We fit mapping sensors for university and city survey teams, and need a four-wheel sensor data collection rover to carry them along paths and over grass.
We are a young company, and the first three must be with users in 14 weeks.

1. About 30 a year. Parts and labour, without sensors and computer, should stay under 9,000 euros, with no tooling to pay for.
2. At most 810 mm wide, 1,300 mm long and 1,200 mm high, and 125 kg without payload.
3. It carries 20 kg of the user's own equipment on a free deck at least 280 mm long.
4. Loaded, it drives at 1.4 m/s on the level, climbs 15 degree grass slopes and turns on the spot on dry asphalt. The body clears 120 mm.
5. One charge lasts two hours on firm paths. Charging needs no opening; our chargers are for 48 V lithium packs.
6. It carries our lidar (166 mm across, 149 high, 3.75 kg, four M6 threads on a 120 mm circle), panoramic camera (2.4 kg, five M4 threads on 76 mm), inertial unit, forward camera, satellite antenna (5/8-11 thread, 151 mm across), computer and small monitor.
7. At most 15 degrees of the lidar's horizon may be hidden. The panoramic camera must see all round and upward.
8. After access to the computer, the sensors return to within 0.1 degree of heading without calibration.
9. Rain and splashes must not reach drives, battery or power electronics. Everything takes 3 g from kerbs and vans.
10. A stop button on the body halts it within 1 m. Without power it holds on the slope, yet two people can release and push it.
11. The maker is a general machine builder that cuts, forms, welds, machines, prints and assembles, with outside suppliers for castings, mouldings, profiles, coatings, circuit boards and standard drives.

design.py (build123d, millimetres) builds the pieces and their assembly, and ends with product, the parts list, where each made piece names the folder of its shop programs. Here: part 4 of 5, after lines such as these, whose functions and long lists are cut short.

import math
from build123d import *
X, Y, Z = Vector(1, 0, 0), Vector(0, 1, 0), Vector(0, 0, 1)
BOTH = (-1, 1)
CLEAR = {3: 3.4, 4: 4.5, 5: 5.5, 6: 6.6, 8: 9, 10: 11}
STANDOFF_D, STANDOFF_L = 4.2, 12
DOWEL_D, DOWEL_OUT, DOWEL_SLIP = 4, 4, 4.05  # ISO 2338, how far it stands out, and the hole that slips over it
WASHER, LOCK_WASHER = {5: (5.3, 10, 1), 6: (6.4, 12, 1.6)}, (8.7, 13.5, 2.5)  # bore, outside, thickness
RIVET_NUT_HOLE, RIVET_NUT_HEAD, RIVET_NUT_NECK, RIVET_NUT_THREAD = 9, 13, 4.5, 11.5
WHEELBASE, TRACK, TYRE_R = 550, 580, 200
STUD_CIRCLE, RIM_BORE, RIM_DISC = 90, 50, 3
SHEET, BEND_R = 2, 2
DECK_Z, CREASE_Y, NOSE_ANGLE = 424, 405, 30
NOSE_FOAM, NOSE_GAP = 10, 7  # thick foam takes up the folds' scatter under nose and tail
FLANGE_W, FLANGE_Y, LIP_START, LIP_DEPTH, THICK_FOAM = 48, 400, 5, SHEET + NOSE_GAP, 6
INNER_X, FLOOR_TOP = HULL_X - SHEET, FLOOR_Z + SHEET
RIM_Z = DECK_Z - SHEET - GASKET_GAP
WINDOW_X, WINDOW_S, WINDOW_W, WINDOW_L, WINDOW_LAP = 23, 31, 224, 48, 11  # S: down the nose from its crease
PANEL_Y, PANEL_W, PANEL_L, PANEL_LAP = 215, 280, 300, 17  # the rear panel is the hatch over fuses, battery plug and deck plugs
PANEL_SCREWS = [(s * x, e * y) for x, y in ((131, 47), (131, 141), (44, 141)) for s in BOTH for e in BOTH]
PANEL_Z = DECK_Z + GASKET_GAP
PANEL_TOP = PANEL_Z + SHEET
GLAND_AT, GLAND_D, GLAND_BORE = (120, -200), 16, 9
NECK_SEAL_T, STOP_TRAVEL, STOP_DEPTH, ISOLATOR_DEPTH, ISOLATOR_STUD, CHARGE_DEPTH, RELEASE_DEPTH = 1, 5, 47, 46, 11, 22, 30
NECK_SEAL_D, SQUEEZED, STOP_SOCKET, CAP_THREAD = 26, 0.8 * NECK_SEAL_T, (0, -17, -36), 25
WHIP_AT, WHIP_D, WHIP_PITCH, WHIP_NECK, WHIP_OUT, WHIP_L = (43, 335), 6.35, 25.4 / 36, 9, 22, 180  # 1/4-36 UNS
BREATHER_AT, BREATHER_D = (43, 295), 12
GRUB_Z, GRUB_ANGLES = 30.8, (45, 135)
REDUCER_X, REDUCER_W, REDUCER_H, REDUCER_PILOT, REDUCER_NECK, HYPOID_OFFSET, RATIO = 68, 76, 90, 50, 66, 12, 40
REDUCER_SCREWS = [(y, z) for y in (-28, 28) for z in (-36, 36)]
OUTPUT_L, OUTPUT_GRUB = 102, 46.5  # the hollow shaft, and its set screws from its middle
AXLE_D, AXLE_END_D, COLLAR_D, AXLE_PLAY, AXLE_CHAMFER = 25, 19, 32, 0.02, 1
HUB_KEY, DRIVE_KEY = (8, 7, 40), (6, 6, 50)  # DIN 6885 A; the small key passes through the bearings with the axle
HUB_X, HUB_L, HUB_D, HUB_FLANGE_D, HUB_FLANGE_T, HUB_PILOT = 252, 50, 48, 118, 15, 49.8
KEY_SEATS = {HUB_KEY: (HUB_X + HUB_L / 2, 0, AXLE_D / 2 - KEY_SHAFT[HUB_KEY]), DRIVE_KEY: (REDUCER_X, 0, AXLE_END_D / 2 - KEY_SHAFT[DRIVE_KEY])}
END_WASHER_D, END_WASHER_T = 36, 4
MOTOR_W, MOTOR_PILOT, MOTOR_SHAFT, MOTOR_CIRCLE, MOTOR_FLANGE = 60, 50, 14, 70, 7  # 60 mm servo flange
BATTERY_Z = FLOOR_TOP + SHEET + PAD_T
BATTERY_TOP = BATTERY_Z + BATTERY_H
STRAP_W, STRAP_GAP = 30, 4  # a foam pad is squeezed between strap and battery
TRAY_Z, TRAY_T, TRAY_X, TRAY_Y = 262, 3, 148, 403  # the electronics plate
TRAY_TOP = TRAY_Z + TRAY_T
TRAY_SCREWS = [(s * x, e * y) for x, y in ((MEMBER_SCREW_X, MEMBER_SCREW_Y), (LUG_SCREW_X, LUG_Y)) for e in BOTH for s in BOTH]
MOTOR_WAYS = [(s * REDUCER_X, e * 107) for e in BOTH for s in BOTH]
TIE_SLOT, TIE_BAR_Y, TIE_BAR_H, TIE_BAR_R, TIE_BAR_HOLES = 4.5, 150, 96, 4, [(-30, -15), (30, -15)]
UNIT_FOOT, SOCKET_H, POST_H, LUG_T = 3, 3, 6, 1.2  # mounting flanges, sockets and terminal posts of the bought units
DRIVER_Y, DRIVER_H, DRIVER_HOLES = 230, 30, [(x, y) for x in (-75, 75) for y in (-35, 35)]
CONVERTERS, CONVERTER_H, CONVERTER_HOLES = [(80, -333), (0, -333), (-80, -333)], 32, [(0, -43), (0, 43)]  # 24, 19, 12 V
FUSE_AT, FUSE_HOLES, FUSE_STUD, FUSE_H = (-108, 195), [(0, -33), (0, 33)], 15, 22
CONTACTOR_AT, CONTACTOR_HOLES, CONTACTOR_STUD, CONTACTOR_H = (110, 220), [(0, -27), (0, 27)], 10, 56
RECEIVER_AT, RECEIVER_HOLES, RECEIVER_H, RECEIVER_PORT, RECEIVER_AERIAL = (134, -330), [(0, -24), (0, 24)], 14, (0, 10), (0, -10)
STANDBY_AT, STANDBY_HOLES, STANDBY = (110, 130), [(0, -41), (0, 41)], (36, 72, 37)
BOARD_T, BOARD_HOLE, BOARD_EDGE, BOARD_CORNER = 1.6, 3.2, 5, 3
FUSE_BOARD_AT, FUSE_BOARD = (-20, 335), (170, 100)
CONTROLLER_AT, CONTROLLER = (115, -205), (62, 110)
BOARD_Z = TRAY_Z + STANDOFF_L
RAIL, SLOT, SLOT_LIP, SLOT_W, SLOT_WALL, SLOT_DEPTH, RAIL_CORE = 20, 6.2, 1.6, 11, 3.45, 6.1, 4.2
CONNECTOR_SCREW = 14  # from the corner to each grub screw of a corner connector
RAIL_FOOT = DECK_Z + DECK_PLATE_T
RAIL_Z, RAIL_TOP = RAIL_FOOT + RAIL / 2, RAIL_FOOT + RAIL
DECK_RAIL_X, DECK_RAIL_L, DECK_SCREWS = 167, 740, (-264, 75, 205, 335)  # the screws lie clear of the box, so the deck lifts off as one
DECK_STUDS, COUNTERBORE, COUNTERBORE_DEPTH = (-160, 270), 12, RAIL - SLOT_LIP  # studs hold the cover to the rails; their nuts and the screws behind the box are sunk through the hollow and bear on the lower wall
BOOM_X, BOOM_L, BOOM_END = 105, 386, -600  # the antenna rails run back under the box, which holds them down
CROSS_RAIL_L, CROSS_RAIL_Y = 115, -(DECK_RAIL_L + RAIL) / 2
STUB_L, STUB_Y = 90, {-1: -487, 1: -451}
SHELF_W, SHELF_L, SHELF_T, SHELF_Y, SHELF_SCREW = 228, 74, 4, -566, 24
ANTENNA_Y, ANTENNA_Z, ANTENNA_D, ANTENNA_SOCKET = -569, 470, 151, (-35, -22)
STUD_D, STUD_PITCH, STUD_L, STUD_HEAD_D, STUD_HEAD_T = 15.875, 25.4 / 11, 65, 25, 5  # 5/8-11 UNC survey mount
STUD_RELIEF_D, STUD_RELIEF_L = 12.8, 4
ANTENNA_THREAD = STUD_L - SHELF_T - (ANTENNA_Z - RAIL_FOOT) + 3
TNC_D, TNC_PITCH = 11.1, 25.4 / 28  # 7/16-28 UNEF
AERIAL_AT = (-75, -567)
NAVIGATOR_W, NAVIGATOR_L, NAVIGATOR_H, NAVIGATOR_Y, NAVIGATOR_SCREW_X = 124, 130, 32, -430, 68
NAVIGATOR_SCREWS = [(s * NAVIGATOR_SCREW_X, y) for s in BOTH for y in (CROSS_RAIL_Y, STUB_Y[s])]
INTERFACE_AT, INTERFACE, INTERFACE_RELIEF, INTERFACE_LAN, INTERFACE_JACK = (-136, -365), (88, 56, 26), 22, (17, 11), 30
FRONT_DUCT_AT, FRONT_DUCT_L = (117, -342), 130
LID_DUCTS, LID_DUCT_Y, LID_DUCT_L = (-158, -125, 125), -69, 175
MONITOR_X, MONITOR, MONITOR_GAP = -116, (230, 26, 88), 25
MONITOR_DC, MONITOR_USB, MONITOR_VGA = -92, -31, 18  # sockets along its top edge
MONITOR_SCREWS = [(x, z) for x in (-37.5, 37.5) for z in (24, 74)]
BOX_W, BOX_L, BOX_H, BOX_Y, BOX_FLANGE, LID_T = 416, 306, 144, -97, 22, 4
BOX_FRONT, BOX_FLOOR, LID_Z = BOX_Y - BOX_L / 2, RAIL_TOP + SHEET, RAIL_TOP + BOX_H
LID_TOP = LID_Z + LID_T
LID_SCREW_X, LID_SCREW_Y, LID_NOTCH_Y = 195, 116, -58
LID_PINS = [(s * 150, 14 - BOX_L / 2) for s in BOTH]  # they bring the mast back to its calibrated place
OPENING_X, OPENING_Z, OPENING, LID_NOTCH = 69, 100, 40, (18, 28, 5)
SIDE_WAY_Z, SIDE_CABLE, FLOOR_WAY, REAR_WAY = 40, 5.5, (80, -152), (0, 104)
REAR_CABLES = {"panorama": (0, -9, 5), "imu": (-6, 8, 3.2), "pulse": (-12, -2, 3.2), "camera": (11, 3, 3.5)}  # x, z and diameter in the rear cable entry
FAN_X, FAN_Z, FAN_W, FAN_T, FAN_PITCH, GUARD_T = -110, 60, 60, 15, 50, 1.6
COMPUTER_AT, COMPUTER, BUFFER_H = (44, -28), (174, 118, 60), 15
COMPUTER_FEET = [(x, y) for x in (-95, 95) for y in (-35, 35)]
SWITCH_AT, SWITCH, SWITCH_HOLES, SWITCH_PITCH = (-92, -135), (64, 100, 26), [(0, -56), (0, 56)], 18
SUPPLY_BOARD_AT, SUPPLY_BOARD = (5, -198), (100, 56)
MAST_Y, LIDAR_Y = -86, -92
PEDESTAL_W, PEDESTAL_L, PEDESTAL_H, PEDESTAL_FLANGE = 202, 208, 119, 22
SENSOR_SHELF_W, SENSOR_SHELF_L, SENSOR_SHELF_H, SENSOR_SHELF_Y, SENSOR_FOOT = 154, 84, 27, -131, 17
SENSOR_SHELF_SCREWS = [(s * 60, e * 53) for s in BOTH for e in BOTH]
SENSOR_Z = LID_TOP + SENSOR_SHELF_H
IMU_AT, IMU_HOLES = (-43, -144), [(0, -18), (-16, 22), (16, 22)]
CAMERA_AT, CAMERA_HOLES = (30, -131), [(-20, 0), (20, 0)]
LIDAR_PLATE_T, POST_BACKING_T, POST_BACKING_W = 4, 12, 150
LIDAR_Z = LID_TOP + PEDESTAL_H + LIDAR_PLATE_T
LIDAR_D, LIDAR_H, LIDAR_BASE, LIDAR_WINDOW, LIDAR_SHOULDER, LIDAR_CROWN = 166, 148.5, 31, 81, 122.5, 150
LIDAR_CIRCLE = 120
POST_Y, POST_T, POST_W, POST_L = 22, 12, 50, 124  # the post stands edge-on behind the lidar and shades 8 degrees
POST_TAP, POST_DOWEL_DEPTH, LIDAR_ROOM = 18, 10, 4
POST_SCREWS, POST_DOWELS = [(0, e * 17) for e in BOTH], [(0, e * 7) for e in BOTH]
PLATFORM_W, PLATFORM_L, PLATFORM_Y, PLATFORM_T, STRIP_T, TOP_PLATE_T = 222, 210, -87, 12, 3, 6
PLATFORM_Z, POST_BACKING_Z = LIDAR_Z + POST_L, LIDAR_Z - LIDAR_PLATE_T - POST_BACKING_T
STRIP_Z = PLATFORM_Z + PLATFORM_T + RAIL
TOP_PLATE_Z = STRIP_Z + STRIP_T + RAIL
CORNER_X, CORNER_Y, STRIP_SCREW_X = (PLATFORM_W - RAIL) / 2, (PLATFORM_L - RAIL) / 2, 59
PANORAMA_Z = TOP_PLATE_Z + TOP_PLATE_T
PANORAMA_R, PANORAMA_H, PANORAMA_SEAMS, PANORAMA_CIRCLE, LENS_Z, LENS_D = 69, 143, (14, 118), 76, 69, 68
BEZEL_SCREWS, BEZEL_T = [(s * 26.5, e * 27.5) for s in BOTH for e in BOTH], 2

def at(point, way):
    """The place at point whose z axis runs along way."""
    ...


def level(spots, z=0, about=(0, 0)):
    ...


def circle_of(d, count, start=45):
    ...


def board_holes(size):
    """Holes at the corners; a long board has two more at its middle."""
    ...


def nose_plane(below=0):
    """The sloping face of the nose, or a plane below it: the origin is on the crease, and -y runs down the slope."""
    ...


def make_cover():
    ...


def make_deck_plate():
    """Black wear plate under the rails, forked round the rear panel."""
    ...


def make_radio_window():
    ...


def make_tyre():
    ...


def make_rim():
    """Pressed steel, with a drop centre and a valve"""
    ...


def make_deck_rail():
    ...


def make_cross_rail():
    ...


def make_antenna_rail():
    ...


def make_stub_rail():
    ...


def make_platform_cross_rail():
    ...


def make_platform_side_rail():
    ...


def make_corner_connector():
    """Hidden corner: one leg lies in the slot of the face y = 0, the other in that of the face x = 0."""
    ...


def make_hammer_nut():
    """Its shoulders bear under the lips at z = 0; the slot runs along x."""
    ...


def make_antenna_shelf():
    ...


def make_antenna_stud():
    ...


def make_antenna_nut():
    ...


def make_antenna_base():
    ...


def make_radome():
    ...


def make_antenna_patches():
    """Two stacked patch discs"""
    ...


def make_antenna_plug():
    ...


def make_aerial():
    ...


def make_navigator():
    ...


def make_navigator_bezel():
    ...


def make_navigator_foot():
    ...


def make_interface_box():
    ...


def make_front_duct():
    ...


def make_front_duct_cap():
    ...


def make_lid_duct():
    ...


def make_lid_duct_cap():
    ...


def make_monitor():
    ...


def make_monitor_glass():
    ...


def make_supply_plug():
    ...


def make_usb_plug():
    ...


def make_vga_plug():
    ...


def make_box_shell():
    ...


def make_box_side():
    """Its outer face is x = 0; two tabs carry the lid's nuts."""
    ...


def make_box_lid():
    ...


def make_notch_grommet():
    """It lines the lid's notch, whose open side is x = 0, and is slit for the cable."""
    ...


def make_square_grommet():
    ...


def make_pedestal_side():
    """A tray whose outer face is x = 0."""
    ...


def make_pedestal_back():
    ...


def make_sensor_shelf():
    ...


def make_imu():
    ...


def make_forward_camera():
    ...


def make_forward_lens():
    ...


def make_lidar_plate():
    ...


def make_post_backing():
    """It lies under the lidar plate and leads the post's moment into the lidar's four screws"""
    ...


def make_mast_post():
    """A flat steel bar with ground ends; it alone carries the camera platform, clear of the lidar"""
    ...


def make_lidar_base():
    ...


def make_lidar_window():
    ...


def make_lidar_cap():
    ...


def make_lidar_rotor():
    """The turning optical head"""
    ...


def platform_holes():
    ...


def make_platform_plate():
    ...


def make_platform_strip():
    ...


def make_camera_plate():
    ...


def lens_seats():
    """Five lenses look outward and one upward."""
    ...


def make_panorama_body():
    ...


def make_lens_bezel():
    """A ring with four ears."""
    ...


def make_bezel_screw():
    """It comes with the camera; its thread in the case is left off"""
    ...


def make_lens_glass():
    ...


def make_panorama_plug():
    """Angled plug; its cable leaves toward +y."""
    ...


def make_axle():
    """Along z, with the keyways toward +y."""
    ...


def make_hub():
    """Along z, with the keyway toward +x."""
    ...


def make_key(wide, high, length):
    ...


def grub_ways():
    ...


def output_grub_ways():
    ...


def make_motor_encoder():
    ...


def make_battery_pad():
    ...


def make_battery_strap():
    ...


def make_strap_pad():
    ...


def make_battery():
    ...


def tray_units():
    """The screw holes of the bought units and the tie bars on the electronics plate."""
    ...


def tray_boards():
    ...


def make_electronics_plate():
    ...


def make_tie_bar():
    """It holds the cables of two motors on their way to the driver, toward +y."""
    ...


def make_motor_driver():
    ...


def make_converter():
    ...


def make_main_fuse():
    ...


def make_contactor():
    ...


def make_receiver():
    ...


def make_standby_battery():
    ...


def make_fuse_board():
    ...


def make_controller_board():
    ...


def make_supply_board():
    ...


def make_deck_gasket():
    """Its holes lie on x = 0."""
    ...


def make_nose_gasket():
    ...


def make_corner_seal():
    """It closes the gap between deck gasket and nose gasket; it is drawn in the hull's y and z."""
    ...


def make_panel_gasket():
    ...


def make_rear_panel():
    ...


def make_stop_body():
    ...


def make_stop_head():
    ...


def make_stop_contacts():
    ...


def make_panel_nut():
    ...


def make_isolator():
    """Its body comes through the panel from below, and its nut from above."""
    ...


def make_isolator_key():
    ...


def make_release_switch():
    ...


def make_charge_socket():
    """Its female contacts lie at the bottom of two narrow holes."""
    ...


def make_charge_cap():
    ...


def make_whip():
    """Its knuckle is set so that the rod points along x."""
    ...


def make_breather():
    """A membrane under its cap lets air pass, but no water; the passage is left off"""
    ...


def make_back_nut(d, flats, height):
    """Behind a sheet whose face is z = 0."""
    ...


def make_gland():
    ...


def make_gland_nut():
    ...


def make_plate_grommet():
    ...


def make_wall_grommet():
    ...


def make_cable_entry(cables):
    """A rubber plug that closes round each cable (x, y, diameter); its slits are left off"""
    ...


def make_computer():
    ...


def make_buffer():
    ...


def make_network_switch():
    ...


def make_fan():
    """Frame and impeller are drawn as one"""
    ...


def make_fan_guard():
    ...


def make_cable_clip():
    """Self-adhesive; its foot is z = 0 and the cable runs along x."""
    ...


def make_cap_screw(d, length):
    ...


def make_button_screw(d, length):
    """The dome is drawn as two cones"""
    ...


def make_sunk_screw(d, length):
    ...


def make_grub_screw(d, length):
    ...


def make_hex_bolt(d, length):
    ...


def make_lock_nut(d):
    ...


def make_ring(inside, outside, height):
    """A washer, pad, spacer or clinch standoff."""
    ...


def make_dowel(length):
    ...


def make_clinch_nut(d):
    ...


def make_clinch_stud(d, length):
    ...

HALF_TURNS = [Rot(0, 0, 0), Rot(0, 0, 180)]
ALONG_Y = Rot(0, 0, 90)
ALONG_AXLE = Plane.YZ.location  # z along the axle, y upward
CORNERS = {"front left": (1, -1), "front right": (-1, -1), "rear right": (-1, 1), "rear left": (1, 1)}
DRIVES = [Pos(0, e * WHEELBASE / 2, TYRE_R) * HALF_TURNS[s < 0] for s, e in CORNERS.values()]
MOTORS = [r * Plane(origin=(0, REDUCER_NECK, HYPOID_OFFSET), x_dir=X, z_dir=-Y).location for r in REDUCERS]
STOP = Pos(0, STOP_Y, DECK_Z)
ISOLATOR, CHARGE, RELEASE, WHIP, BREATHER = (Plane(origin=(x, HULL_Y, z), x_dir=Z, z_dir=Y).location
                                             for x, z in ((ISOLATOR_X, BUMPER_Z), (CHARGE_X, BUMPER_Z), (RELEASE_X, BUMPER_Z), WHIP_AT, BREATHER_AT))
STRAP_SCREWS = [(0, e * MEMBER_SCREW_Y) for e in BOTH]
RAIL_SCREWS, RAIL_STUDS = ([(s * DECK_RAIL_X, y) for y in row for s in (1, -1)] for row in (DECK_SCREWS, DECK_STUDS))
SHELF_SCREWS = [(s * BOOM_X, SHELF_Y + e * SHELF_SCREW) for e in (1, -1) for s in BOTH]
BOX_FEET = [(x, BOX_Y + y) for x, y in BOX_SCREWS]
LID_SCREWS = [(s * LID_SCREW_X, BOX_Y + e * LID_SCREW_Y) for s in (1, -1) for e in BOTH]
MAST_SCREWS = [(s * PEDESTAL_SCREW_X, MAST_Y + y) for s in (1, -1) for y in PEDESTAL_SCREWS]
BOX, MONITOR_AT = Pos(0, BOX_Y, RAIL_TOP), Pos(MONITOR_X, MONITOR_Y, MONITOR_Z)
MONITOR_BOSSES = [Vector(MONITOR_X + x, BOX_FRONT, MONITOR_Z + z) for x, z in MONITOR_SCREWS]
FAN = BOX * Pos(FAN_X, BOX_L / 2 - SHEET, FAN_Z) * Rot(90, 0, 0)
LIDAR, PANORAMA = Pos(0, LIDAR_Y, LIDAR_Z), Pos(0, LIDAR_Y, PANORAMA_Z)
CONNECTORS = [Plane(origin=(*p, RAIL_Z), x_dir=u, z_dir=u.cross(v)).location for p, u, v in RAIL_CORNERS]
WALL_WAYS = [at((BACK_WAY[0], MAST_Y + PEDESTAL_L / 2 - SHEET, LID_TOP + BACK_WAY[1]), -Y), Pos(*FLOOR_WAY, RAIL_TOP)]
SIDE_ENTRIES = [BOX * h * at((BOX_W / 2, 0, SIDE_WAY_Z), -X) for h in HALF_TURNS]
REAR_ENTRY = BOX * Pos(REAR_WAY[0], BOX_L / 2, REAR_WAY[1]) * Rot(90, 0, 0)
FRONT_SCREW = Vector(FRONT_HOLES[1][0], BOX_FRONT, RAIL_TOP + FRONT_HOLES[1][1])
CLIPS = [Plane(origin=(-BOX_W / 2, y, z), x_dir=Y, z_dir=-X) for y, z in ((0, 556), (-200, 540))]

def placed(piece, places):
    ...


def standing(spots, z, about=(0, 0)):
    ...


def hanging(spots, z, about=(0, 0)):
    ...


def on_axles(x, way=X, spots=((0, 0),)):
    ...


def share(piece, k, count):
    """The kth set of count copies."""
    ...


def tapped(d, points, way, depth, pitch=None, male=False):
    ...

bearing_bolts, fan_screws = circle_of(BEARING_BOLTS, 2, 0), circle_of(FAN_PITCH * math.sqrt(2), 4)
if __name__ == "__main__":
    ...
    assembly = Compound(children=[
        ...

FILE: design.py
        *placed(make_motor_encoder(), MOTORS),  # Motor encoder
        *placed(make_cap_screw(5, 16), [m * p for m in MOTORS for p in hanging(circle_of(MOTOR_CIRCLE, 4), -MOTOR_FLANGE)]),  # Motor screw
        *placed(make_axle(), [d * ALONG_AXLE for d in DRIVES]),  # Axle

        *placed(make_key(*DRIVE_KEY), [d * Pos(KEY_SEATS[DRIVE_KEY]) for d in DRIVES]),  # Drive key
        *placed(make_key(*HUB_KEY), [d * Pos(KEY_SEATS[HUB_KEY]) for d in DRIVES]),  # Key
        *placed(make_hub(), [d * Plane(origin=(HUB_X, 0, 0), x_dir=Z, z_dir=X).location for d in DRIVES]),  # Hub
        *placed(make_ring(CLEAR[8], END_WASHER_D, END_WASHER_T), on_axles(HUB_X + HUB_L)),  # End washer
        *placed(make_ring(*LOCK_WASHER), on_axles(HUB_X + HUB_L + END_WASHER_T)),  # Lock washer
        *placed(make_hex_bolt(8, 20), on_axles(HUB_X + HUB_L + END_WASHER_T + LOCK_WASHER[2])),  # End bolt
        *placed(make_cap_screw(10, 35), on_axles(TRACK / 2 - HUB_FLANGE_T, -X, circle_of(STUD_CIRCLE, 4))),  # Wheel stud
        *placed(make_rim(), on_axles(TRACK / 2)),  # Rim
        *placed(make_tyre(), [Pos(s * TRACK / 2, e * WHEELBASE / 2, TYRE_R) * Rot(0, 90, 0) for s, e in CORNERS.values()]),  # Tyre
        *placed(make_lock_nut(10), on_axles(TRACK / 2 + RIM_DISC, X, circle_of(STUD_CIRCLE, 4))),  # Wheel nut

        Pos(0, 0, FLOOR_TOP + SHEET) * make_battery_pad(),  # Battery pad-1
        Pos(0, 0, BATTERY_Z) * make_battery(),  # Battery-1
        Pos(0, 0, BATTERY_TOP + STRAP_GAP - THICK_FOAM) * make_strap_pad(),  # Strap pad-1
        Pos(0, 0, TRAY_TOP) * make_battery_strap(),  # Battery strap-1
        Pos(0, 0, TRAY_Z) * make_electronics_plate(),  # Electronics plate-1
        *placed(make_button_screw(5, 10), standing(TRAY_SCREWS, TRAY_TOP) + standing(STRAP_SCREWS, TRAY_TOP + SHEET)),  # Plate screw
        *placed(make_tie_bar(), [h * Pos(0, TIE_BAR_Y, TRAY_TOP) for h in HALF_TURNS[::-1]]),  # Tie bar
        *placed(make_plate_grommet(), standing(MOTOR_WAYS, TRAY_Z)),  # Plate grommet
        *placed(make_clinch_nut(4), hanging(tray_units(), TRAY_Z)),  # Unit nut
        *placed(make_cap_screw(4, 10), standing(tray_units(), TRAY_TOP + UNIT_FOOT)),  # Unit screw
        *placed(make_motor_driver(), [h * Pos(0, DRIVER_Y, TRAY_TOP) for h in HALF_TURNS[::-1]]),  # Motor driver
        Pos(*CONVERTERS[0], TRAY_TOP) * make_converter(),  # Converter 24 V-1
        Pos(*CONVERTERS[1], TRAY_TOP) * make_converter(),  # Converter 19 V-1
        Pos(*CONVERTERS[2], TRAY_TOP) * make_converter(),  # Converter 12 V-1
        Pos(*FUSE_AT, TRAY_TOP) * make_main_fuse(),  # Main fuse-1
        Pos(*CONTACTOR_AT, TRAY_TOP) * make_contactor(),  # Contactor-1
        Pos(*RECEIVER_AT, TRAY_TOP) * make_receiver(),  # Radio receiver-1
        Pos(*STANDBY_AT, TRAY_TOP) * make_standby_battery(),  # Standby battery-1
        Pos(*FUSE_BOARD_AT, BOARD_Z) * make_fuse_board(),  # Fuse board-1
        Pos(*CONTROLLER_AT, BOARD_Z) * make_controller_board(),  # Controller board-1
        Pos(*SUPPLY_BOARD_AT, RAIL_TOP + STANDOFF_L) * make_supply_board(),  # Supply board-1
        *placed(make_ring(3, STANDOFF_D, STANDOFF_L), standing(tray_boards(), TRAY_Z) + standing(board_holes(SUPPLY_BOARD), RAIL_TOP, SUPPLY_BOARD_AT)),  # Standoff
        *placed(make_cap_screw(3, 8), standing(tray_boards(), BOARD_Z + BOARD_T) + standing(board_holes(SUPPLY_BOARD), RAIL_TOP + STANDOFF_L + BOARD_T, SUPPLY_BOARD_AT)),  # Board screw

        *placed(make_deck_gasket(), [h * Pos(DECK_RAIL_X, 0, RIM_Z) for h in HALF_TURNS]),  # Deck gasket
        *placed(make_nose_gasket(), [h * nose_plane(LIP_DEPTH + (NOSE_FOAM - NOSE_GAP) / 2).location * Pos(0, -WINDOW_S) for h in HALF_TURNS]),  # Nose gasket
        *placed(make_corner_seal(), [h * Pos(x, 0, 0) for h in HALF_TURNS for x in (INNER_X - THICK_FOAM, -INNER_X)]),  # Corner seal
        Pos(0, 0, 0) * make_cover(),  # Cover-1
        nose_plane().location * Pos(WINDOW_X, -WINDOW_S) * make_radio_window(),  # Radio window-1
        Pos(*GLAND_AT, DECK_Z) * make_gland(),  # Deck gland-1
        Pos(*GLAND_AT, DECK_Z) * make_gland_nut(),  # Gland nut-1
        *placed(make_clinch_nut(4), hanging(PANEL_SCREWS, DECK_Z - SHEET, (0, PANEL_Y))),  # Cover nut
        *placed(make_clinch_stud(4, 15), standing(RAIL_STUDS, DECK_Z - SHEET)),  # Cover stud
        Pos(0, PANEL_Y, DECK_Z) * make_panel_gasket(),  # Panel gasket-1
        Pos(0, PANEL_Y, PANEL_Z) * make_rear_panel(),  # Rear panel-1
        *placed(make_button_screw(4, 10), standing(PANEL_SCREWS, PANEL_TOP, (0, PANEL_Y))),  # Panel screw
        *placed(make_ring(22, NECK_SEAL_D, NECK_SEAL_T), [STOP, CHARGE, RELEASE, ISOLATOR * Pos(0, 0, -SHEET - NECK_SEAL_T)]),  # Neck seal
        STOP * make_stop_body(),  # Stop button body-1
        STOP * make_stop_head(),  # Stop button head-1
        STOP * make_panel_nut(),  # Stop button nut-1
        STOP * make_stop_contacts(),  # Stop button contacts-1
        ISOLATOR * make_isolator(),  # Isolator-1
        ISOLATOR * make_isolator_key(),  # Isolator key-1
        CHARGE * make_charge_socket(),  # Charge socket-1
        CHARGE * make_charge_cap(),  # Charge cap-1
        RELEASE * make_release_switch(),  # Release switch-1
        RELEASE * make_isolator_key(),  # Release key-1
        *placed(make_panel_nut(), [ISOLATOR * Pos(0, 0, -SHEET) * Rot(180, 0, 0), CHARGE, RELEASE]),  # Panel nut
        WHIP * make_whip(),  # Whip-1
        WHIP * make_back_nut(WHIP_D, 10, 3),  # Whip nut-1
        BREATHER * make_breather(),  # Breather-1
        BREATHER * make_back_nut(BREATHER_D, 17, 5),  # Breather nut-1

        Pos(0, 0, DECK_Z) * make_deck_plate(),  # Deck plate-1
        *placed(make_deck_rail(), [Pos(s * DECK_RAIL_X, 0, RAIL_Z) * ALONG_Y for s in BOTH]),  # Deck rail
        *placed(make_lock_nut(4), standing(RAIL_STUDS, RAIL_TOP - COUNTERBORE_DEPTH)),  # Stud nut
        *placed(make_ring(*WASHER[6]), standing(RAIL_SCREWS[:2], RAIL_TOP)),  # Deck washer
        *placed(make_button_screw(6, 40), standing(RAIL_SCREWS[:2], RAIL_TOP + WASHER[6][2])),  # Deck screw
        *placed(make_cap_screw(6, 20), standing(RAIL_SCREWS[2:], RAIL_TOP - COUNTERBORE_DEPTH)),  # Rear deck screw
        *placed(make_cross_rail(), [Pos(s * (BOOM_X + (RAIL + CROSS_RAIL_L) / 2), CROSS_RAIL_Y, RAIL_Z) for s in BOTH]),  # Cross rail
        *placed(make_antenna_rail(), [Pos(s * BOOM_X, BOOM_END + BOOM_L / 2, RAIL_Z) * ALONG_Y for s in BOTH]),  # Antenna rail
        *placed(make_stub_rail(), [Pos(s * (BOOM_X - (RAIL + STUB_L) / 2), y, RAIL_Z) for s in BOTH for y in (CROSS_RAIL_Y, STUB_Y[s])]),  # Stub rail
        *placed(make_corner_connector(), CONNECTORS),  # Corner connector
        *placed(make_grub_screw(5, 6), [c * at(u * CONNECTOR_SCREW + v * (6 - SLOT_DEPTH), v) for c in CONNECTORS for u, v in ((X, Y), (Y, X))]),  # Connector screw
        *placed(make_hammer_nut(), [p * ALONG_Y for p in standing(BOX_FEET, RAIL_TOP - SLOT_LIP) + hanging(SHELF_SCREWS, RAIL_FOOT + SLOT_LIP)] + standing(NAVIGATOR_SCREWS, RAIL_TOP - SLOT_LIP)),  # Slot nut
        Pos(0, SHELF_Y, RAIL_FOOT - SHELF_T) * make_antenna_shelf(),  # Antenna shelf-1
        *placed(make_ring(*WASHER[5]), hanging(SHELF_SCREWS, RAIL_FOOT - SHELF_T) + standing(BOX_FEET, BOX_FLOOR)),  # Rail washer
        *placed(make_button_screw(5, 10), hanging(SHELF_SCREWS, RAIL_FOOT - SHELF_T - WASHER[5][2])),  # Rail screw
        *placed(make_button_screw(5, 8), standing(NAVIGATOR_SCREWS, RAIL_TOP + UNIT_FOOT)),  # Navigator screw
        Pos(0, ANTENNA_Y, RAIL_FOOT - SHELF_T) * make_antenna_stud(),  # Antenna stud-1
        *placed(make_antenna_nut(), [p * Rot(0, 0, 25) for p in standing([(0, ANTENNA_Y)], RAIL_FOOT) + hanging([(0, ANTENNA_Y)], ANTENNA_Z)]),  # Antenna nut
        Pos(0, ANTENNA_Y, ANTENNA_Z) * make_antenna_base(),  # Antenna base-1
        Pos(0, ANTENNA_Y, ANTENNA_Z) * make_radome(),  # Radome-1
        Pos(0, ANTENNA_Y, ANTENNA_Z) * make_antenna_patches(),  # Antenna patches-1
        Pos(0, ANTENNA_Y, ANTENNA_Z + 2) * Pos(*ANTENNA_SOCKET) * make_antenna_plug(),  # Antenna plug-1
        Pos(*AERIAL_AT, RAIL_FOOT) * make_aerial(),  # Aerial-1
        Pos(0, NAVIGATOR_Y, RAIL_TOP) * make_navigator(),  # Navigator-1
        Pos(0, NAVIGATOR_Y, RAIL_TOP) * make_navigator_foot(),  # Navigator foot-1
        Pos(0, NAVIGATOR_Y, RAIL_TOP) * make_navigator_bezel(),  # Navigator bezel-1
        Pos(*INTERFACE_AT, RAIL_TOP) * make_interface_box(),  # Interface box-1
        Pos(*FRONT_DUCT_AT, RAIL_TOP) * make_front_duct(),  # Front duct-1
        Pos(*FRONT_DUCT_AT, RAIL_TOP) * make_front_duct_cap(),  # Front duct cap-1

        BOX * make_box_shell(),  # Box shell-1
        *placed(make_box_side(), [BOX * h * Pos(BOX_W / 2, 0, 0) for h in HALF_TURNS]),  # Box side
        *placed(make_button_screw(5, 8), standing(BOX_FEET, BOX_FLOOR + WASHER[5][2])),  # Box screw
        *placed(make_clinch_nut(5), hanging(LID_SCREWS, LID_Z - SHEET)),  # Box nut
        *placed(make_wall_grommet(), WALL_WAYS),  # Wall grommet
        *placed(make_cable_entry([(0, 0, SIDE_CABLE)]), SIDE_ENTRIES),  # Side cable entry
        REAR_ENTRY * make_cable_entry(REAR_CABLES.values()),  # Rear cable entry-1
        at(FRONT_SCREW, -Y) * make_button_screw(4, 10),  # Front screw-1
        at(FRONT_SCREW + Y * SHEET, Y) * make_lock_nut(4),  # Front nut-1
        Pos(OPENING_X, BOX_FRONT, RAIL_TOP + OPENING_Z) * Rot(-90, 0, 0) * make_square_grommet(),  # Square grommet-1
        Pos(-BOX_W / 2, BOX_Y + LID_NOTCH_Y, LID_Z) * make_notch_grommet(),  # Notch grommet-1
        *placed(make_cable_clip(), [c.location for c in CLIPS]),  # Cable clip
        MONITOR_AT * make_monitor(),  # Monitor-1
        MONITOR_AT * make_monitor_glass(),  # Monitor glass-1
        *placed(make_ring(CLEAR[4], 10, MONITOR_GAP), [at(p, -Y) for p in MONITOR_BOSSES]),  # Monitor spacer
        *placed(make_cap_screw(4, 35), [at(p + Y * SHEET, Y) for p in MONITOR_BOSSES]),  # Monitor screw
        MONITOR_AT * Pos(MONITOR_DC, 0, MONITOR[2]) * make_supply_plug(),  # Supply plug-1
        MONITOR_AT * Pos(MONITOR_USB, 0, MONITOR[2]) * make_usb_plug(),  # USB plug-1
        MONITOR_AT * Pos(MONITOR_VGA, 0, MONITOR[2]) * make_vga_plug(),  # VGA plug-1
        FAN * make_fan(),  # Fan-1
        FAN * Pos(0, 0, FAN_T) * make_fan_guard(),  # Fan guard-1
        *placed(make_button_screw(4, 25), [FAN * p for p in hanging(fan_screws, -SHEET)]),  # Fan screw
        *placed(make_lock_nut(4), [FAN * p for p in standing(fan_screws, FAN_T + GUARD_T)]),  # Fan nut
        *placed(make_buffer(), standing(COMPUTER_FEET, BOX_FLOOR, COMPUTER_AT)),  # Buffer
        Pos(*COMPUTER_AT, BOX_FLOOR + BUFFER_H) * make_computer(),  # Computer-1
        *placed(make_button_screw(4, 8), hanging(COMPUTER_FEET, RAIL_TOP, COMPUTER_AT) + standing(COMPUTER_FEET, BOX_FLOOR + BUFFER_H + UNIT_FOOT, COMPUTER_AT)),  # Buffer screw
        Pos(*SWITCH_AT, BOX_FLOOR) * make_network_switch(),  # Network switch-1
        *placed(make_clinch_nut(4), hanging(SWITCH_HOLES, RAIL_TOP, SWITCH_AT)),  # Floor nut
        *placed(make_cap_screw(4, 10), standing(SWITCH_HOLES, BOX_FLOOR + UNIT_FOOT, SWITCH_AT)),  # Floor screw

        Pos(0, BOX_Y, LID_Z) * make_box_lid(),  # Box lid-1
        *placed(make_button_screw(5, 10), standing(LID_SCREWS, LID_TOP)),  # Lid screw
        *placed(make_dowel(LID_T + DOWEL_OUT), standing(LID_PINS, LID_Z - DOWEL_OUT, (0, BOX_Y))),  # Lid pin
        *placed(make_clinch_nut(4), hanging(SENSOR_SHELF_SCREWS, LID_Z, (0, SENSOR_SHELF_Y))),  # Lid nut
        *placed(make_lid_duct(), [Pos(x, LID_DUCT_Y, LID_TOP) * ALONG_Y for x in LID_DUCTS]),  # Lid duct
        *placed(make_lid_duct_cap(), [Pos(x, LID_DUCT_Y, LID_TOP) * ALONG_Y for x in LID_DUCTS]),  # Lid duct cap
        *placed(make_pedestal_side(), [Pos(0, MAST_Y, LID_TOP) * h * Pos(PEDESTAL_W / 2, 0, 0) for h in HALF_TURNS]),  # Pedestal side
        Pos(0, MAST_Y + PEDESTAL_L / 2 - SHEET, LID_TOP) * make_pedestal_back(),  # Pedestal back-1
        *placed(make_clinch_nut(5), standing(MAST_SCREWS, LID_TOP + SHEET) + hanging(MAST_SCREWS, LID_TOP + PEDESTAL_H - SHEET)),  # Pedestal nut
        *placed(make_button_screw(5, 10), hanging(MAST_SCREWS, LID_Z) + standing(MAST_SCREWS, LIDAR_Z)),  # Pedestal screw
        Pos(0, SENSOR_SHELF_Y, LID_TOP) * make_sensor_shelf(),  # Sensor shelf-1
        *placed(make_button_screw(4, 10), standing(SENSOR_SHELF_SCREWS, LID_TOP + SHEET, (0, SENSOR_SHELF_Y))),  # Shelf screw
        Pos(*IMU_AT, SENSOR_Z) * make_imu(),  # IMU-1
        Pos(*CAMERA_AT, SENSOR_Z) * make_forward_camera(),  # Forward camera-1
        Pos(*CAMERA_AT, SENSOR_Z) * make_forward_lens(),  # Forward lens-1
        *placed(make_cap_screw(3, 8), hanging(IMU_HOLES, SENSOR_Z - SHEET, IMU_AT) + hanging(CAMERA_HOLES, SENSOR_Z - SHEET, CAMERA_AT)),  # Sensor screw
        Pos(0, MAST_Y, LIDAR_Z - LIDAR_PLATE_T) * make_lidar_plate(),  # Lidar plate-1
        LIDAR * make_lidar_base(),  # Lidar base-1
        LIDAR * make_lidar_window(),  # Lidar window-1
        LIDAR * make_lidar_cap(),  # Lidar cap-1
        LIDAR * make_lidar_rotor(),  # Lidar rotor-1
        Pos(0, LIDAR_Y, POST_BACKING_Z) * make_post_backing(),  # Post backing-1
        *placed(make_cap_screw(6, 25), hanging(circle_of(LIDAR_CIRCLE, 4), POST_BACKING_Z, (0, LIDAR_Y))),  # Lidar screw
        Pos(0, POST_Y, LIDAR_Z) * make_mast_post(),  # Mast post-1
        *placed(make_dowel(12), standing(POST_DOWELS, LIDAR_Z - DOWEL_OUT, (0, POST_Y)) + hanging(POST_DOWELS, PLATFORM_Z + DOWEL_OUT, (0, POST_Y))),  # Post pin
        *placed(make_cap_screw(6, 30), hanging(POST_SCREWS, POST_BACKING_Z, (0, POST_Y))),  # Post screw
        Pos(0, PLATFORM_Y, PLATFORM_Z) * make_platform_plate(),  # Platform plate-1
        *placed(make_sunk_screw(6, 25), standing(POST_SCREWS, PLATFORM_Z + PLATFORM_T, (0, POST_Y))),  # Sunk screw
        *placed(make_platform_cross_rail(), [Pos(0, PLATFORM_Y + e * CORNER_Y, STRIP_Z - RAIL / 2) for e in BOTH]),  # Platform cross rail
        *placed(make_platform_strip(), [Pos(0, PLATFORM_Y + e * CORNER_Y, STRIP_Z) for e in BOTH]),  # Platform strip
        *placed(make_cap_screw(5, 35), standing(platform_holes()[4:], STRIP_Z + STRIP_T, (0, PLATFORM_Y))),  # Strip screw
        *placed(make_platform_side_rail(), [Pos(s * CORNER_X, PLATFORM_Y, TOP_PLATE_Z - RAIL / 2) * ALONG_Y for s in BOTH]),  # Platform side rail
        Pos(0, PLATFORM_Y, TOP_PLATE_Z) * make_camera_plate(),  # Camera plate-1
        *placed(make_button_screw(5, 60), standing(platform_holes()[:4], PANORAMA_Z, (0, PLATFORM_Y))),  # Platform screw
        PANORAMA * make_panorama_body(),  # Panoramic camera-1
        *placed(make_lens_bezel(), [PANORAMA * seat for seat in lens_seats()]),  # Lens bezel
        *placed(make_lens_glass(), [PANORAMA * seat for seat in lens_seats()]),  # Lens glass
        *placed(make_bezel_screw(), [PANORAMA * seat * p for seat in lens_seats() for p in standing(BEZEL_SCREWS, BEZEL_T)]),  # Bezel screw
        *placed(make_cap_screw(4, 12), hanging(circle_of(PANORAMA_CIRCLE, 5, 90), TOP_PLATE_Z, (0, LIDAR_Y))),  # Camera screw
        PANORAMA * make_panorama_plug(),  # Camera plug-1
    ])

    STEEL, SHEET_ALLOY, PLATE_ALLOY, RAIL_ALLOY = "mild steel S235", "aluminium 5052-H32", "aluminium 6061-T6", "aluminium 6063-T6"
    BLACK, BRIGHT, BLACK_RAIL = "#1c1c1d paint", "aluminium", "black anodised"
    made = {
        "Belly": (STEEL, BLACK), "Side wall": (STEEL, BLACK), "Doubler": (STEEL, BLACK), "Cross member": (STEEL, BLACK), "Battery tray": (STEEL, BLACK),
        "Drive bracket": (STEEL, BLACK), "Torque pin": (STEEL, BLACK), "End shelf": (STEEL, BLACK), "Backing plate": (STEEL, BLACK), "Bumper rib": (STEEL, BLACK),
        "Bumper bow": (STEEL, "#262626 paint"), "Middle upright": (STEEL, "#262626 paint"), "Bolted upright": (STEEL, "#262626 paint"), "Bumper stay": (STEEL, "#262626 paint"),
        "Stay gusset": (STEEL, "#262626 paint"), "Torque arm": (PLATE_ALLOY, BRIGHT), "Battery strap": (STEEL, "zinc steel"),
        "Seal carrier": (PLATE_ALLOY, BRIGHT), "Axle": ("steel C45", "blackened steel"), "Hub": (PLATE_ALLOY, BRIGHT),
        "Battery pad": ("rubber EPDM", "black rubber"), "Electronics plate": (SHEET_ALLOY, BRIGHT), "Tie bar": (SHEET_ALLOY, BRIGHT),
        "Fuse board": ("FR4", "green"), "Controller board": ("FR4", "green"), "Supply board": ("FR4", "green"),
        "Deck gasket": ("foam", "black rubber"), "Nose gasket": ("foam", "black rubber"), "Corner seal": ("foam", "black rubber"), "Panel gasket": ("foam", "black rubber"),
        "Lamp gasket": ("foam", "black rubber"), "Strap pad": ("foam", "black rubber"), "Notch grommet": ("rubber EPDM", "black rubber"),
        "Cover": (SHEET_ALLOY, "#e8cc10 paint"), "Radio window": ("acrylic", "#2a2a2a plastic"), "Rear panel": (SHEET_ALLOY, BLACK), "Deck plate": (SHEET_ALLOY, BLACK_RAIL),
        "Deck rail": (RAIL_ALLOY, BLACK_RAIL), "Cross rail": (RAIL_ALLOY, BLACK_RAIL), "Antenna rail": (RAIL_ALLOY, BLACK_RAIL), "Stub rail": (RAIL_ALLOY, BLACK_RAIL),
        "Antenna shelf": (PLATE_ALLOY, BLACK_RAIL), "Antenna stud": ("stainless steel 303", "stainless steel"),
        "Box shell": (SHEET_ALLOY, BLACK), "Box side": (SHEET_ALLOY, BLACK), "Box lid": (SHEET_ALLOY, BLACK),
        "Pedestal side": (STEEL, BLACK), "Pedestal back": (STEEL, BLACK), "Sensor shelf": (SHEET_ALLOY, BLACK),
        "Lidar plate": (PLATE_ALLOY, BRIGHT), "Mast post": (STEEL, BLACK), "Platform plate": (PLATE_ALLOY, BRIGHT), "Platform cross rail": (RAIL_ALLOY, BLACK_RAIL),
        "Platform strip": (SHEET_ALLOY, BRIGHT), "Platform side rail": (RAIL_ALLOY, BRIGHT), "Camera plate": (PLATE_ALLOY, BRIGHT), "Post backing": (PLATE_ALLOY, BLACK_RAIL),
    }
    standard = {
        "Hull nut": "CLINCH M5", "Box nut": "CLINCH M5", "Pedestal nut": "CLINCH M5", "Unit nut": "CLINCH M4", "Cover nut": "CLINCH M4", "Floor nut": "CLINCH M4", "Lid nut": "CLINCH M4",
        "Lamp stud": "STUD M4x15", "Standoff": f"STANDOFF M3x{STANDOFF_L}", "Lamp nut": "ISO10511 M4", "Fan nut": "ISO10511 M4", "Bumper nut": "ISO7040 M8", "Bearing nut": "ISO7040 M10", "Wheel nut": "ISO7040 M10",
        "Board screw": "ISO4762 M3x8", "Sensor screw": "ISO4762 M3x8", "Unit screw": "ISO4762 M4x10", "Floor screw": "ISO4762 M4x10", "Camera screw": "ISO4762 M4x12",
        "Monitor screw": "ISO4762 M4x35", "Motor screw": "ISO4762 M5x16", "Post screw": "ISO4762 M6x30", "Strip screw": "ISO4762 M5x35", "Reducer screw": "ISO4762 M6x16", "Lidar screw": "ISO4762 M6x25",
        "Bumper bolt": "ISO4762 M8x65", "Wheel stud": "ISO4762 M10x35", "End bolt": "ISO4017 M8x20", "Bearing bolt": "ISO4017 M10x35", "Sunk screw": "ISO10642 M6x25",
        "Buffer screw": "ISO7380 M4x8", "Panel screw": "ISO7380 M4x10", "Shelf screw": "ISO7380 M4x10", "Fan screw": "ISO7380 M4x25", "Box screw": "ISO7380 M5x8", "Navigator screw": "ISO7380 M5x8",
        "Lid screw": "ISO7380 M5x10", "Pedestal screw": "ISO7380 M5x10", "Plate screw": "ISO7380 M5x10", "Platform screw": "ISO7380 M5x60", "Front screw": "ISO7380 M4x10", "Deck screw": "ISO7380 M6x40",
        "Rail screw": "ISO7380 M5x10", "Rail washer": "ISO7089 M5", "Deck washer": "ISO7089 M6", "Connector screw": "ISO4026 M5x6", "Bearing grub screw": "ISO4026 M6x5",
        "Output grub screw": "ISO4026 M6x10", "Rear deck screw": "ISO4762 M6x20", "Cover stud": "STUD M4x15", "Stud nut": "ISO10511 M4", "Front nut": "ISO10511 M4",
        "Lid pin": "ISO2338 4x8", "Post pin": "ISO2338 4x12",
    }
    units = {  # each piece's material, finish and grams
        "oval flanged bearing unit 205, self-aligning, shaft 25, M10 bolts 99 apart, centring recess 58 H8": {"Bearing housing": ("cast iron", BLACK, 430), "Bearing outer ring": ("bearing steel 100Cr6", "bright steel", 105), "Bearing inner ring": ("bearing steel 100Cr6", "bright steel", 86)},
        "rotary shaft seal 25 x 40 x 7, type AS, nbr": {"Axle seal": ("rubber NBR", "black rubber", 12)},
        "right-angle hypoid reducer 40:1, 60 frame, shaft-mounted, hollow output 19 with set screws, 45 N m rated, 110 peak": {"Reducer housing": ("aluminium", "#8d9299 paint", 950), "Reducer output": ("steel", "bright steel", 720), "Reducer pinion": ("steel", "bright steel", 80)},
        "brushless servo motor 48 V 400 W 3000 rpm 1.27 N m, 24 V brake, Hall sensors and 2500-line encoder": {
            "Motor stator": ("aluminium", BLACK_RAIL, 850), "Motor rotor": ("steel", "bright steel", 370), "Motor brake": ("steel", "#3a3a3c paint", 400), "Motor encoder": ("PA6", "black plastic", 80)},
        "parallel key DIN6885 A 8 x 7 x 40, steel C45": {"Key": ("steel C45", "bright steel", 17)},
        "parallel key DIN6885 A 6 x 6 x 50, steel C45": {"Drive key": ("steel C45", "bright steel", 14)},
        "rubber torque-arm bush 14 x 30 x 12 for 6 mm plate, 80 Shore A": {"Torque bush": ("rubber NBR", "black rubber", 10)},
        "O-ring 11 x 2, nbr 70": {"Stay O-ring": ("rubber NBR", "black rubber", 0.15)},
        "copper sealing washer DIN7603 A 8 x 12 x 1": {"Bolt seal": ("copper", "copper", 0.5)},
        "shaft end washer 9 x 36 x 4": {"End washer": ("steel", "zinc steel", 30)},
        "wedge-locking washer pair M8, 8.7 x 13.5 x 2.5": {"Lock washer": ("steel", "zinc steel", 1.5)},
        "stainless spacer 4.5 x 8 x 1.6": {"Gasket spacer": ("stainless steel 304", "stainless steel", 0.4)},
        "ATV wheel: tubeless pneumatic tyre 16 x 6-7, 150 wide as mounted, on a 7 inch steel rim, 4 holes on 90": {"Rim": ("steel", BLACK, 1700), "Tyre": ("rubber NR", "#2b2928 rubber", 2700)},
        "steel rivet nut M6 with a flat head and a closed end, as set": {"Rivet nut": ("steel", "zinc steel", 6)},
        "LED lamp 24 V 5 W, sealed, for mounting behind a panel": {"Lamp": ("aluminium", BLACK, 150), "Lamp lens": ("PC", "#d8d48c plastic", 3)},
        "lithium battery 48 V 20 Ah, 50 A, 100 A for 10 s, SB50 socket, with management board, protection, thermistor and a charge port behind a 7.5 A fuse and a blocking diode": {"Battery": ("ABS", "#2456a8 plastic", 7800)},
        "primary lithium battery 24 V 1.5 Ah, 8 x CR123A in a flanged case, with 2 A fuse, protection and leads": {"Standby battery": ("ABS", "black plastic", 165)},
        "dual brushless motor driver 48 V, 2 x 15 A, 2 x 30 A peak, supply current limited to 40 A, CAN, quick-stop input, 24 V input for its logic, the brakes' 24 V passed straight through": {"Motor driver": ("aluminium", BLACK_RAIL, 480)},
        "DC converter 48 V to 24 V 8 A, current limited": {"Converter 24 V": ("aluminium", BRIGHT, 290)},
        "DC converter 48 V to 19 V 6 A, current limited": {"Converter 19 V": ("aluminium", BRIGHT, 290)},
        "DC converter 48 V to 12 V 5 A, current limited": {"Converter 12 V": ("aluminium", BRIGHT, 290)},
        "slow bolt-down fuse 50 A 58 V in its holder": {"Main fuse": ("PA6", "black plastic", 45)},

        "sealed DC contactor 100 A, coil 24 V, with a 2 A auxiliary contact": {"Contactor": ("PA6", "black plastic", 190)},
        "radio-control receiver 2.4 GHz, 5 V, serial output at 3.3 V, one built-in aerial and an SMA socket for the second": {"Radio receiver": ("ABS", "black plastic", 14)},
        "sealed bulkhead whip aerial 2.4 GHz with knuckle, nut and RG316 lead": {"Whip": ("ASA", "black plastic", 22), "Whip nut": ("brass", "nickel", 1.4)},
        "membrane breather M12 x 1.5 with locknut, IP67": {"Breather": ("PA6", "black plastic", 3), "Breather nut": ("PA6", "black plastic", 0.8)},
        "nylon gland M16 x 1.5 with sealing lip and locknut, IP68, closed on 9 mm": {"Deck gland": ("PA6", "black plastic", 6), "Gland nut": ("PA6", "black plastic", 1.3)},
        "emergency stop button 22 mm, 40 mm head, twist release, 2 NC, plug-in terminals": {
            "Stop button body": ("PA6", "yellow plastic", 14), "Stop button head": ("PA6", "red plastic", 14), "Stop button nut": ("PA6", "grey plastic", 4), "Stop button contacts": ("PA6", "grey plastic", 28)},
        "battery isolator switch 58 V 100 A, 22 mm neck": {"Isolator": ("PA6", "black plastic", 110), "Isolator key": ("PA6", "red plastic", 5)},
        "key switch 22 mm, 24 V 4 A, 1 NO, IP67": {"Release switch": ("PA6", "black plastic", 30), "Release key": ("PA6", "yellow plastic", 5)},
        "charge socket 2-pole 60 V 10 A, shrouded female contacts, 22 mm, IP67 with its screw cap": {"Charge socket": ("PA6", "black plastic", 18), "Charge cap": ("PA6", "black plastic", 4)},
        "rubber sealing washer 22 x 26 x 1": {"Neck seal": ("rubber EPDM", "black rubber", 0.2)},
        "panel nut M22 x 1.5": {"Panel nut": ("PA6", "black plastic", 2)},
        "inner corner connector for profile 20, slot 6, M5": {"Corner connector": ("steel", "zinc steel", 11)},
        "hammer nut for profile 20, slot 6, M5, steel": {"Slot nut": ("steel", "zinc steel", 1)},
        "multi-band GNSS survey antenna, 5/8-11 mount, TNC": {"Antenna base": ("aluminium", "#b8b4b0 paint", 270), "Radome": ("ASA", "white plastic", 50), "Antenna patches": ("FR4", "copper", 70)},
        "hexagon nut 5/8-11 UNC, stainless": {"Antenna nut": ("stainless steel 304", "stainless steel", 32)},
        "TNC plug for RG316": {"Antenna plug": ("brass", "nickel", 12)},
        "self-adhesive LTE stub aerial with lead": {"Aerial": ("ABS", "black plastic", 10)},
        "GNSS and inertial navigator 12 V 5 W": {"Navigator": ("aluminium", "#66808a paint", 520), "Navigator foot": ("aluminium", BRIGHT, 140), "Navigator bezel": ("ABS", "black plastic", 12)},
        "lidar interface box 24 V, gigabit Ethernet": {"Interface box": ("ABS", "black plastic", 140)},
        "slotted wiring duct 30 x 30 with cap, self-adhesive, 130 long": {"Front duct": ("PVC", "#a9a9a6 plastic", 17), "Front duct cap": ("PVC", "#a9a9a6 plastic", 10)},
        "slotted wiring duct 30 x 30 with cap, self-adhesive, 175 long": {"Lid duct": ("PVC", "#b4b4b2 plastic", 22), "Lid duct cap": ("PVC", "#b4b4b2 plastic", 14)},
        "rubber grommet 45 x 38, 3 mm panel": {"Plate grommet": ("rubber", "black rubber", 6)},
        "rubber grommet 45 x 38, 2 mm panel": {"Wall grommet": ("rubber", "black rubber", 5)},
        "split sealing grommet 45 for one 5.5 mm cable, 2 mm panel": {"Side cable entry": ("rubber EPDM", "black rubber", 12)},
        "split sealing grommet 45 for four cables of 3 to 5 mm, 2 mm panel": {"Rear cable entry": ("rubber EPDM", "black rubber", 12)},
        "square rubber grommet 40 x 40, 2 mm panel": {"Square grommet": ("rubber", "black rubber", 1.5)},
        "self-adhesive cable clip 8 mm": {"Cable clip": ("PA6", "black plastic", 2)},
        "bar touch monitor 9 inch, 12 V 6 W, VGA and USB": {"Monitor": ("ABS", "#2c2c2c plastic", 380), "Monitor glass": ("PC", "#0c0c0c plastic", 25)},
        "aluminium spacer 4.5 x 10 x 25": {"Monitor spacer": ("aluminium", BLACK_RAIL, 4)},
        "moulded barrel plug 5.5 x 2.1": {"Supply plug": ("PVC", "black plastic", 5)},
        "moulded USB-A plug": {"USB plug": ("PVC", "black plastic", 8)},
        "moulded VGA plug": {"VGA plug": ("PVC", "black plastic", 20)},
        "axial fan 60 x 60 x 15, 12 V 2 W, 28 m3/h": {"Fan": ("PBT", "black plastic", 40)},
        "wire finger guard 60 mm": {"Fan guard": ("steel", "chrome", 10)},
        "rubber buffer mount 15 x 15 M4, two tapped holes": {"Buffer": ("rubber NR", "black rubber", 7)},
        "industrial computer 19 V 90 W with CAN, FireWire 800 and VGA": {"Computer": ("aluminium", "#4a4d52 paint", 1900)},
        "gigabit Ethernet switch, 5 ports, 12 V 4 W": {"Network switch": ("steel", "#27384f paint", 220)},
        "Xsens MTi-100 inertial unit": {"IMU": ("aluminium", "#d4501c paint", 55)},
        "Ethernet camera with lens, 12 V 4 W": {"Forward camera": ("aluminium", BLACK, 290), "Forward lens": ("glass", "#5a5230 plastic", 5)},
        "RoboSense RS-Ruby Lite lidar, 80 beams, 360 x 40 degrees, 24 V 38 W, with its scan motor": {
            "Lidar base": ("aluminium", "#6c6e73 paint", 1400), "Lidar window": ("PC", "#08365a plastic", 150), "Lidar cap": ("aluminium", "#6c6e73 paint", 600), "Lidar rotor": ("aluminium", BLACK, 1600)},
        "Ladybug panoramic camera, six lenses, FireWire 800, 7 W": {"Panoramic camera": ("aluminium", "#a51e2a paint", 2280), "Lens bezel": ("aluminium", BLACK, 12), "Lens glass": ("glass", "#25262b plastic", 10), "Bezel screw": ("stainless steel 304", "stainless steel", 0.15)},
        "moulded FireWire 800 plug, angled": {"Camera plug": ("PVC", "black plastic", 12)},
    }
    panel_thread = lambda z, depth, male: tapped(22, [(0, 0, z)], -Z, depth, 1.5, male)
    threads = {
        "Mast post": tapped(6, level(POST_SCREWS), Z, POST_TAP) + tapped(6, level(POST_SCREWS, POST_L), -Z, POST_TAP),
        "Reducer output": [t for way in output_grub_ways() for t in tapped(6, [way * AXLE_END_D / 2 + X * s * OUTPUT_GRUB for s in BOTH], way, 10.4)],
        "Whip": tapped(WHIP_D, [(0, 0, 0)], -Z, WHIP_NECK, WHIP_PITCH, True), "Whip nut": tapped(WHIP_D, [(0, 0, -SHEET)], -Z, 3, WHIP_PITCH),
        "Breather": tapped(BREATHER_D, [(0, 0, 0)], -Z, 10, 1.5, True), "Breather nut": tapped(BREATHER_D, [(0, 0, -SHEET)], -Z, 5, 1.5),
        "Bearing inner ring": [t for way in grub_ways() for t in tapped(6, [way * AXLE_D / 2 + Z * GRUB_Z], way, 4.3)],
        "Reducer housing": [t for s in BOTH for t in tapped(6, [(s * REDUCER_W / 2, y, z) for y, z in REDUCER_SCREWS], X * -s, 14)]
        + tapped(5, [(x, REDUCER_NECK, HYPOID_OFFSET + z) for x, z in circle_of(MOTOR_CIRCLE, 4)], -Y, 12),
        "Rivet nut": tapped(6, [(0, 0, -RIVET_NUT_NECK)], -Z, RIVET_NUT_THREAD), "Slot nut": tapped(5, [(0, 0, 1.3)], -Z, 4.4),
        "Deck gland": tapped(GLAND_D, [(0, 0, 0)], -Z, 8, 1.5, True), "Gland nut": tapped(GLAND_D, [(0, 0, -SHEET)], -Z, 5, 1.5),
        "Stop button body": panel_thread(0, 13, True), "Isolator": panel_thread(16, 17, True), "Release switch": panel_thread(0, 13, True),
        "Charge socket": panel_thread(0, CHARGE_DEPTH, True) + tapped(CAP_THREAD, [(0, 0, 12)], -Z, 9, 1.5, True), "Charge cap": tapped(CAP_THREAD, [(0, 0, 4)], Z, 8, 1.5),
        "Stop button nut": panel_thread(-SHEET, 6, False), "Panel nut": panel_thread(-SHEET, 6, False),
        "Corner connector": tapped(5, [(CONNECTOR_SCREW, -0.3, 0)], -Y, 4.7) + tapped(5, [(-0.3, CONNECTOR_SCREW, 0)], -X, 4.7),
        "Antenna stud": tapped(STUD_D, [(0, 0, STUD_L)], -Z, STUD_L - STUD_RELIEF_L, STUD_PITCH, True),
        "Antenna nut": tapped(STUD_D, [(0, 0, 0)], Z, 13.9, STUD_PITCH), "Antenna base": tapped(STUD_D, [(0, 0, 0)], Z, ANTENNA_THREAD, STUD_PITCH) + tapped(TNC_D, [(*ANTENNA_SOCKET, 2)], -Z, 5, TNC_PITCH, True),
        "Antenna plug": tapped(TNC_D, [(0, 0, 0)], -Z, 5, TNC_PITCH),
        "Monitor": tapped(4, [(x, MONITOR[1] / 2, z) for x, z in MONITOR_SCREWS], -Y, 10),
        "Buffer": tapped(4, [(0, 0, 0)], Z, 7) + tapped(4, [(0, 0, BUFFER_H)], -Z, 7),
        "IMU": tapped(3, level(IMU_HOLES), Z, 8), "Forward camera": tapped(3, level(CAMERA_HOLES), Z, 8),
        "Lidar base": tapped(6, level(circle_of(LIDAR_CIRCLE, 4)), Z, 14), "Panoramic camera": tapped(4, level(circle_of(PANORAMA_CIRCLE, 5, 90)), Z, 10),
    }
    pieces = {name: {"folder": name.lower().replace(" ", "_"), "material": material, "finish": finish} for name, (material, finish) in made.items()}
    pieces |= {name: {"bought": size} for name, size in standard.items()}
    pieces |= {name: {"bought": unit, "material": m, "finish": f, "grams": g} for unit, parts in units.items() for name, (m, f, g) in parts.items()}
    for name in ("Lamp stud", "Bumper bolt", "Shelf screw", "Camera screw", "Strip screw", "Lid pin"):
        pieces[name]["finish"] = "blackened steel"
    for name, listed in threads.items():
        pieces[name]["threads"] = listed

    bodies, joints, couples, drives, joins = {"chassis": []}, [], [], [], []
    for k, (corner, (s, e)) in enumerate(CORNERS.items(), 1):
        wheel, rotor = f"{corner} wheel", f"{corner} rotor"
        bodies[wheel] = [f"{p}-{k}" for p in ("Axle", "Hub", "Rim", "Tyre", "Reducer output", "Drive key", "Key", "End washer", "Lock washer", "End bolt")]
        bodies[wheel] += share("Wheel stud", k, 4) + share("Wheel nut", k, 4) + share("Output grub screw", k, 2)
        for n in (k, k + 4):
            bodies[wheel] += [f"Bearing inner ring-{n}"] + share("Bearing grub screw", n, 2)
        bodies[rotor] = [f"Motor rotor-{k}", f"Reducer pinion-{k}"]
        joints += [{"name": wheel, "type": "hinge", "on": "chassis", "moves": wheel, "at": [s * TRACK / 2, e * WHEELBASE / 2, TYRE_R], "axis": [1, 0, 0]},
                   {"name": rotor, "type": "hinge", "on": "chassis", "moves": rotor, "at": list(MOTORS[k - 1].position), "axis": [0, 1, 0]}]
        couples.append({"follows": rotor, "drive": wheel, "ratio": RATIO, "between": [f"Reducer pinion-{k}", f"Reducer output-{k}"], "unit": True})
        # 1.27 N m rated and 3.2 N m at the driver's limit, x 40 x 0.8; 3000 rpm / 40 = 75 rpm = 1.57 m/s
        # The drivers' supply limit gives the peak up to 1.3 m/s. A loaded spin on dry asphalt asks 41 to 53 N m, which is short duty
        drives.append({"joint": wheel, "by": [f"Motor stator-{k}", f"Motor rotor-{k}"], "rated": 40, "peak": 100, "speed": 450, "brake": True})
    bodies |= {"lidar rotor": ["Lidar rotor-1"], "stop button": ["Stop button head-1"], "isolator key": ["Isolator key-1"], "release key": ["Release key-1"]}
    joints += [{"name": "lidar scan", "type": "hinge", "on": "chassis", "moves": "lidar rotor", "at": [0, LIDAR_Y, LIDAR_Z + LIDAR_BASE], "axis": [0, 0, 1]},
               {"name": "stop button", "type": "slide", "on": "chassis", "moves": "stop button", "at": list(STOP.position), "axis": [0, 0, -1], "range": [0, STOP_TRAVEL],
                "holds_by": ["Stop button body-1", "Stop button head-1"]},  # the twist that releases it has no joint
               {"name": "isolator", "type": "hinge", "on": "chassis", "moves": "isolator key", "at": list(ISOLATOR.position), "axis": [0, 1, 0], "range": [0, 90],
                "holds_by": ["Isolator-1", "Isolator key-1"]},
               {"name": "brake release", "type": "hinge", "on": "chassis", "moves": "release key", "at": list(RELEASE.position), "axis": [0, 1, 0], "range": [0, 90],
                "holds_by": ["Release switch-1", "Release key-1"]}]
    drives.append({"joint": "lidar scan", "by": ["Lidar base-1", "Lidar rotor-1"], "rated": 0.05, "peak": 0.15, "speed": 7200})
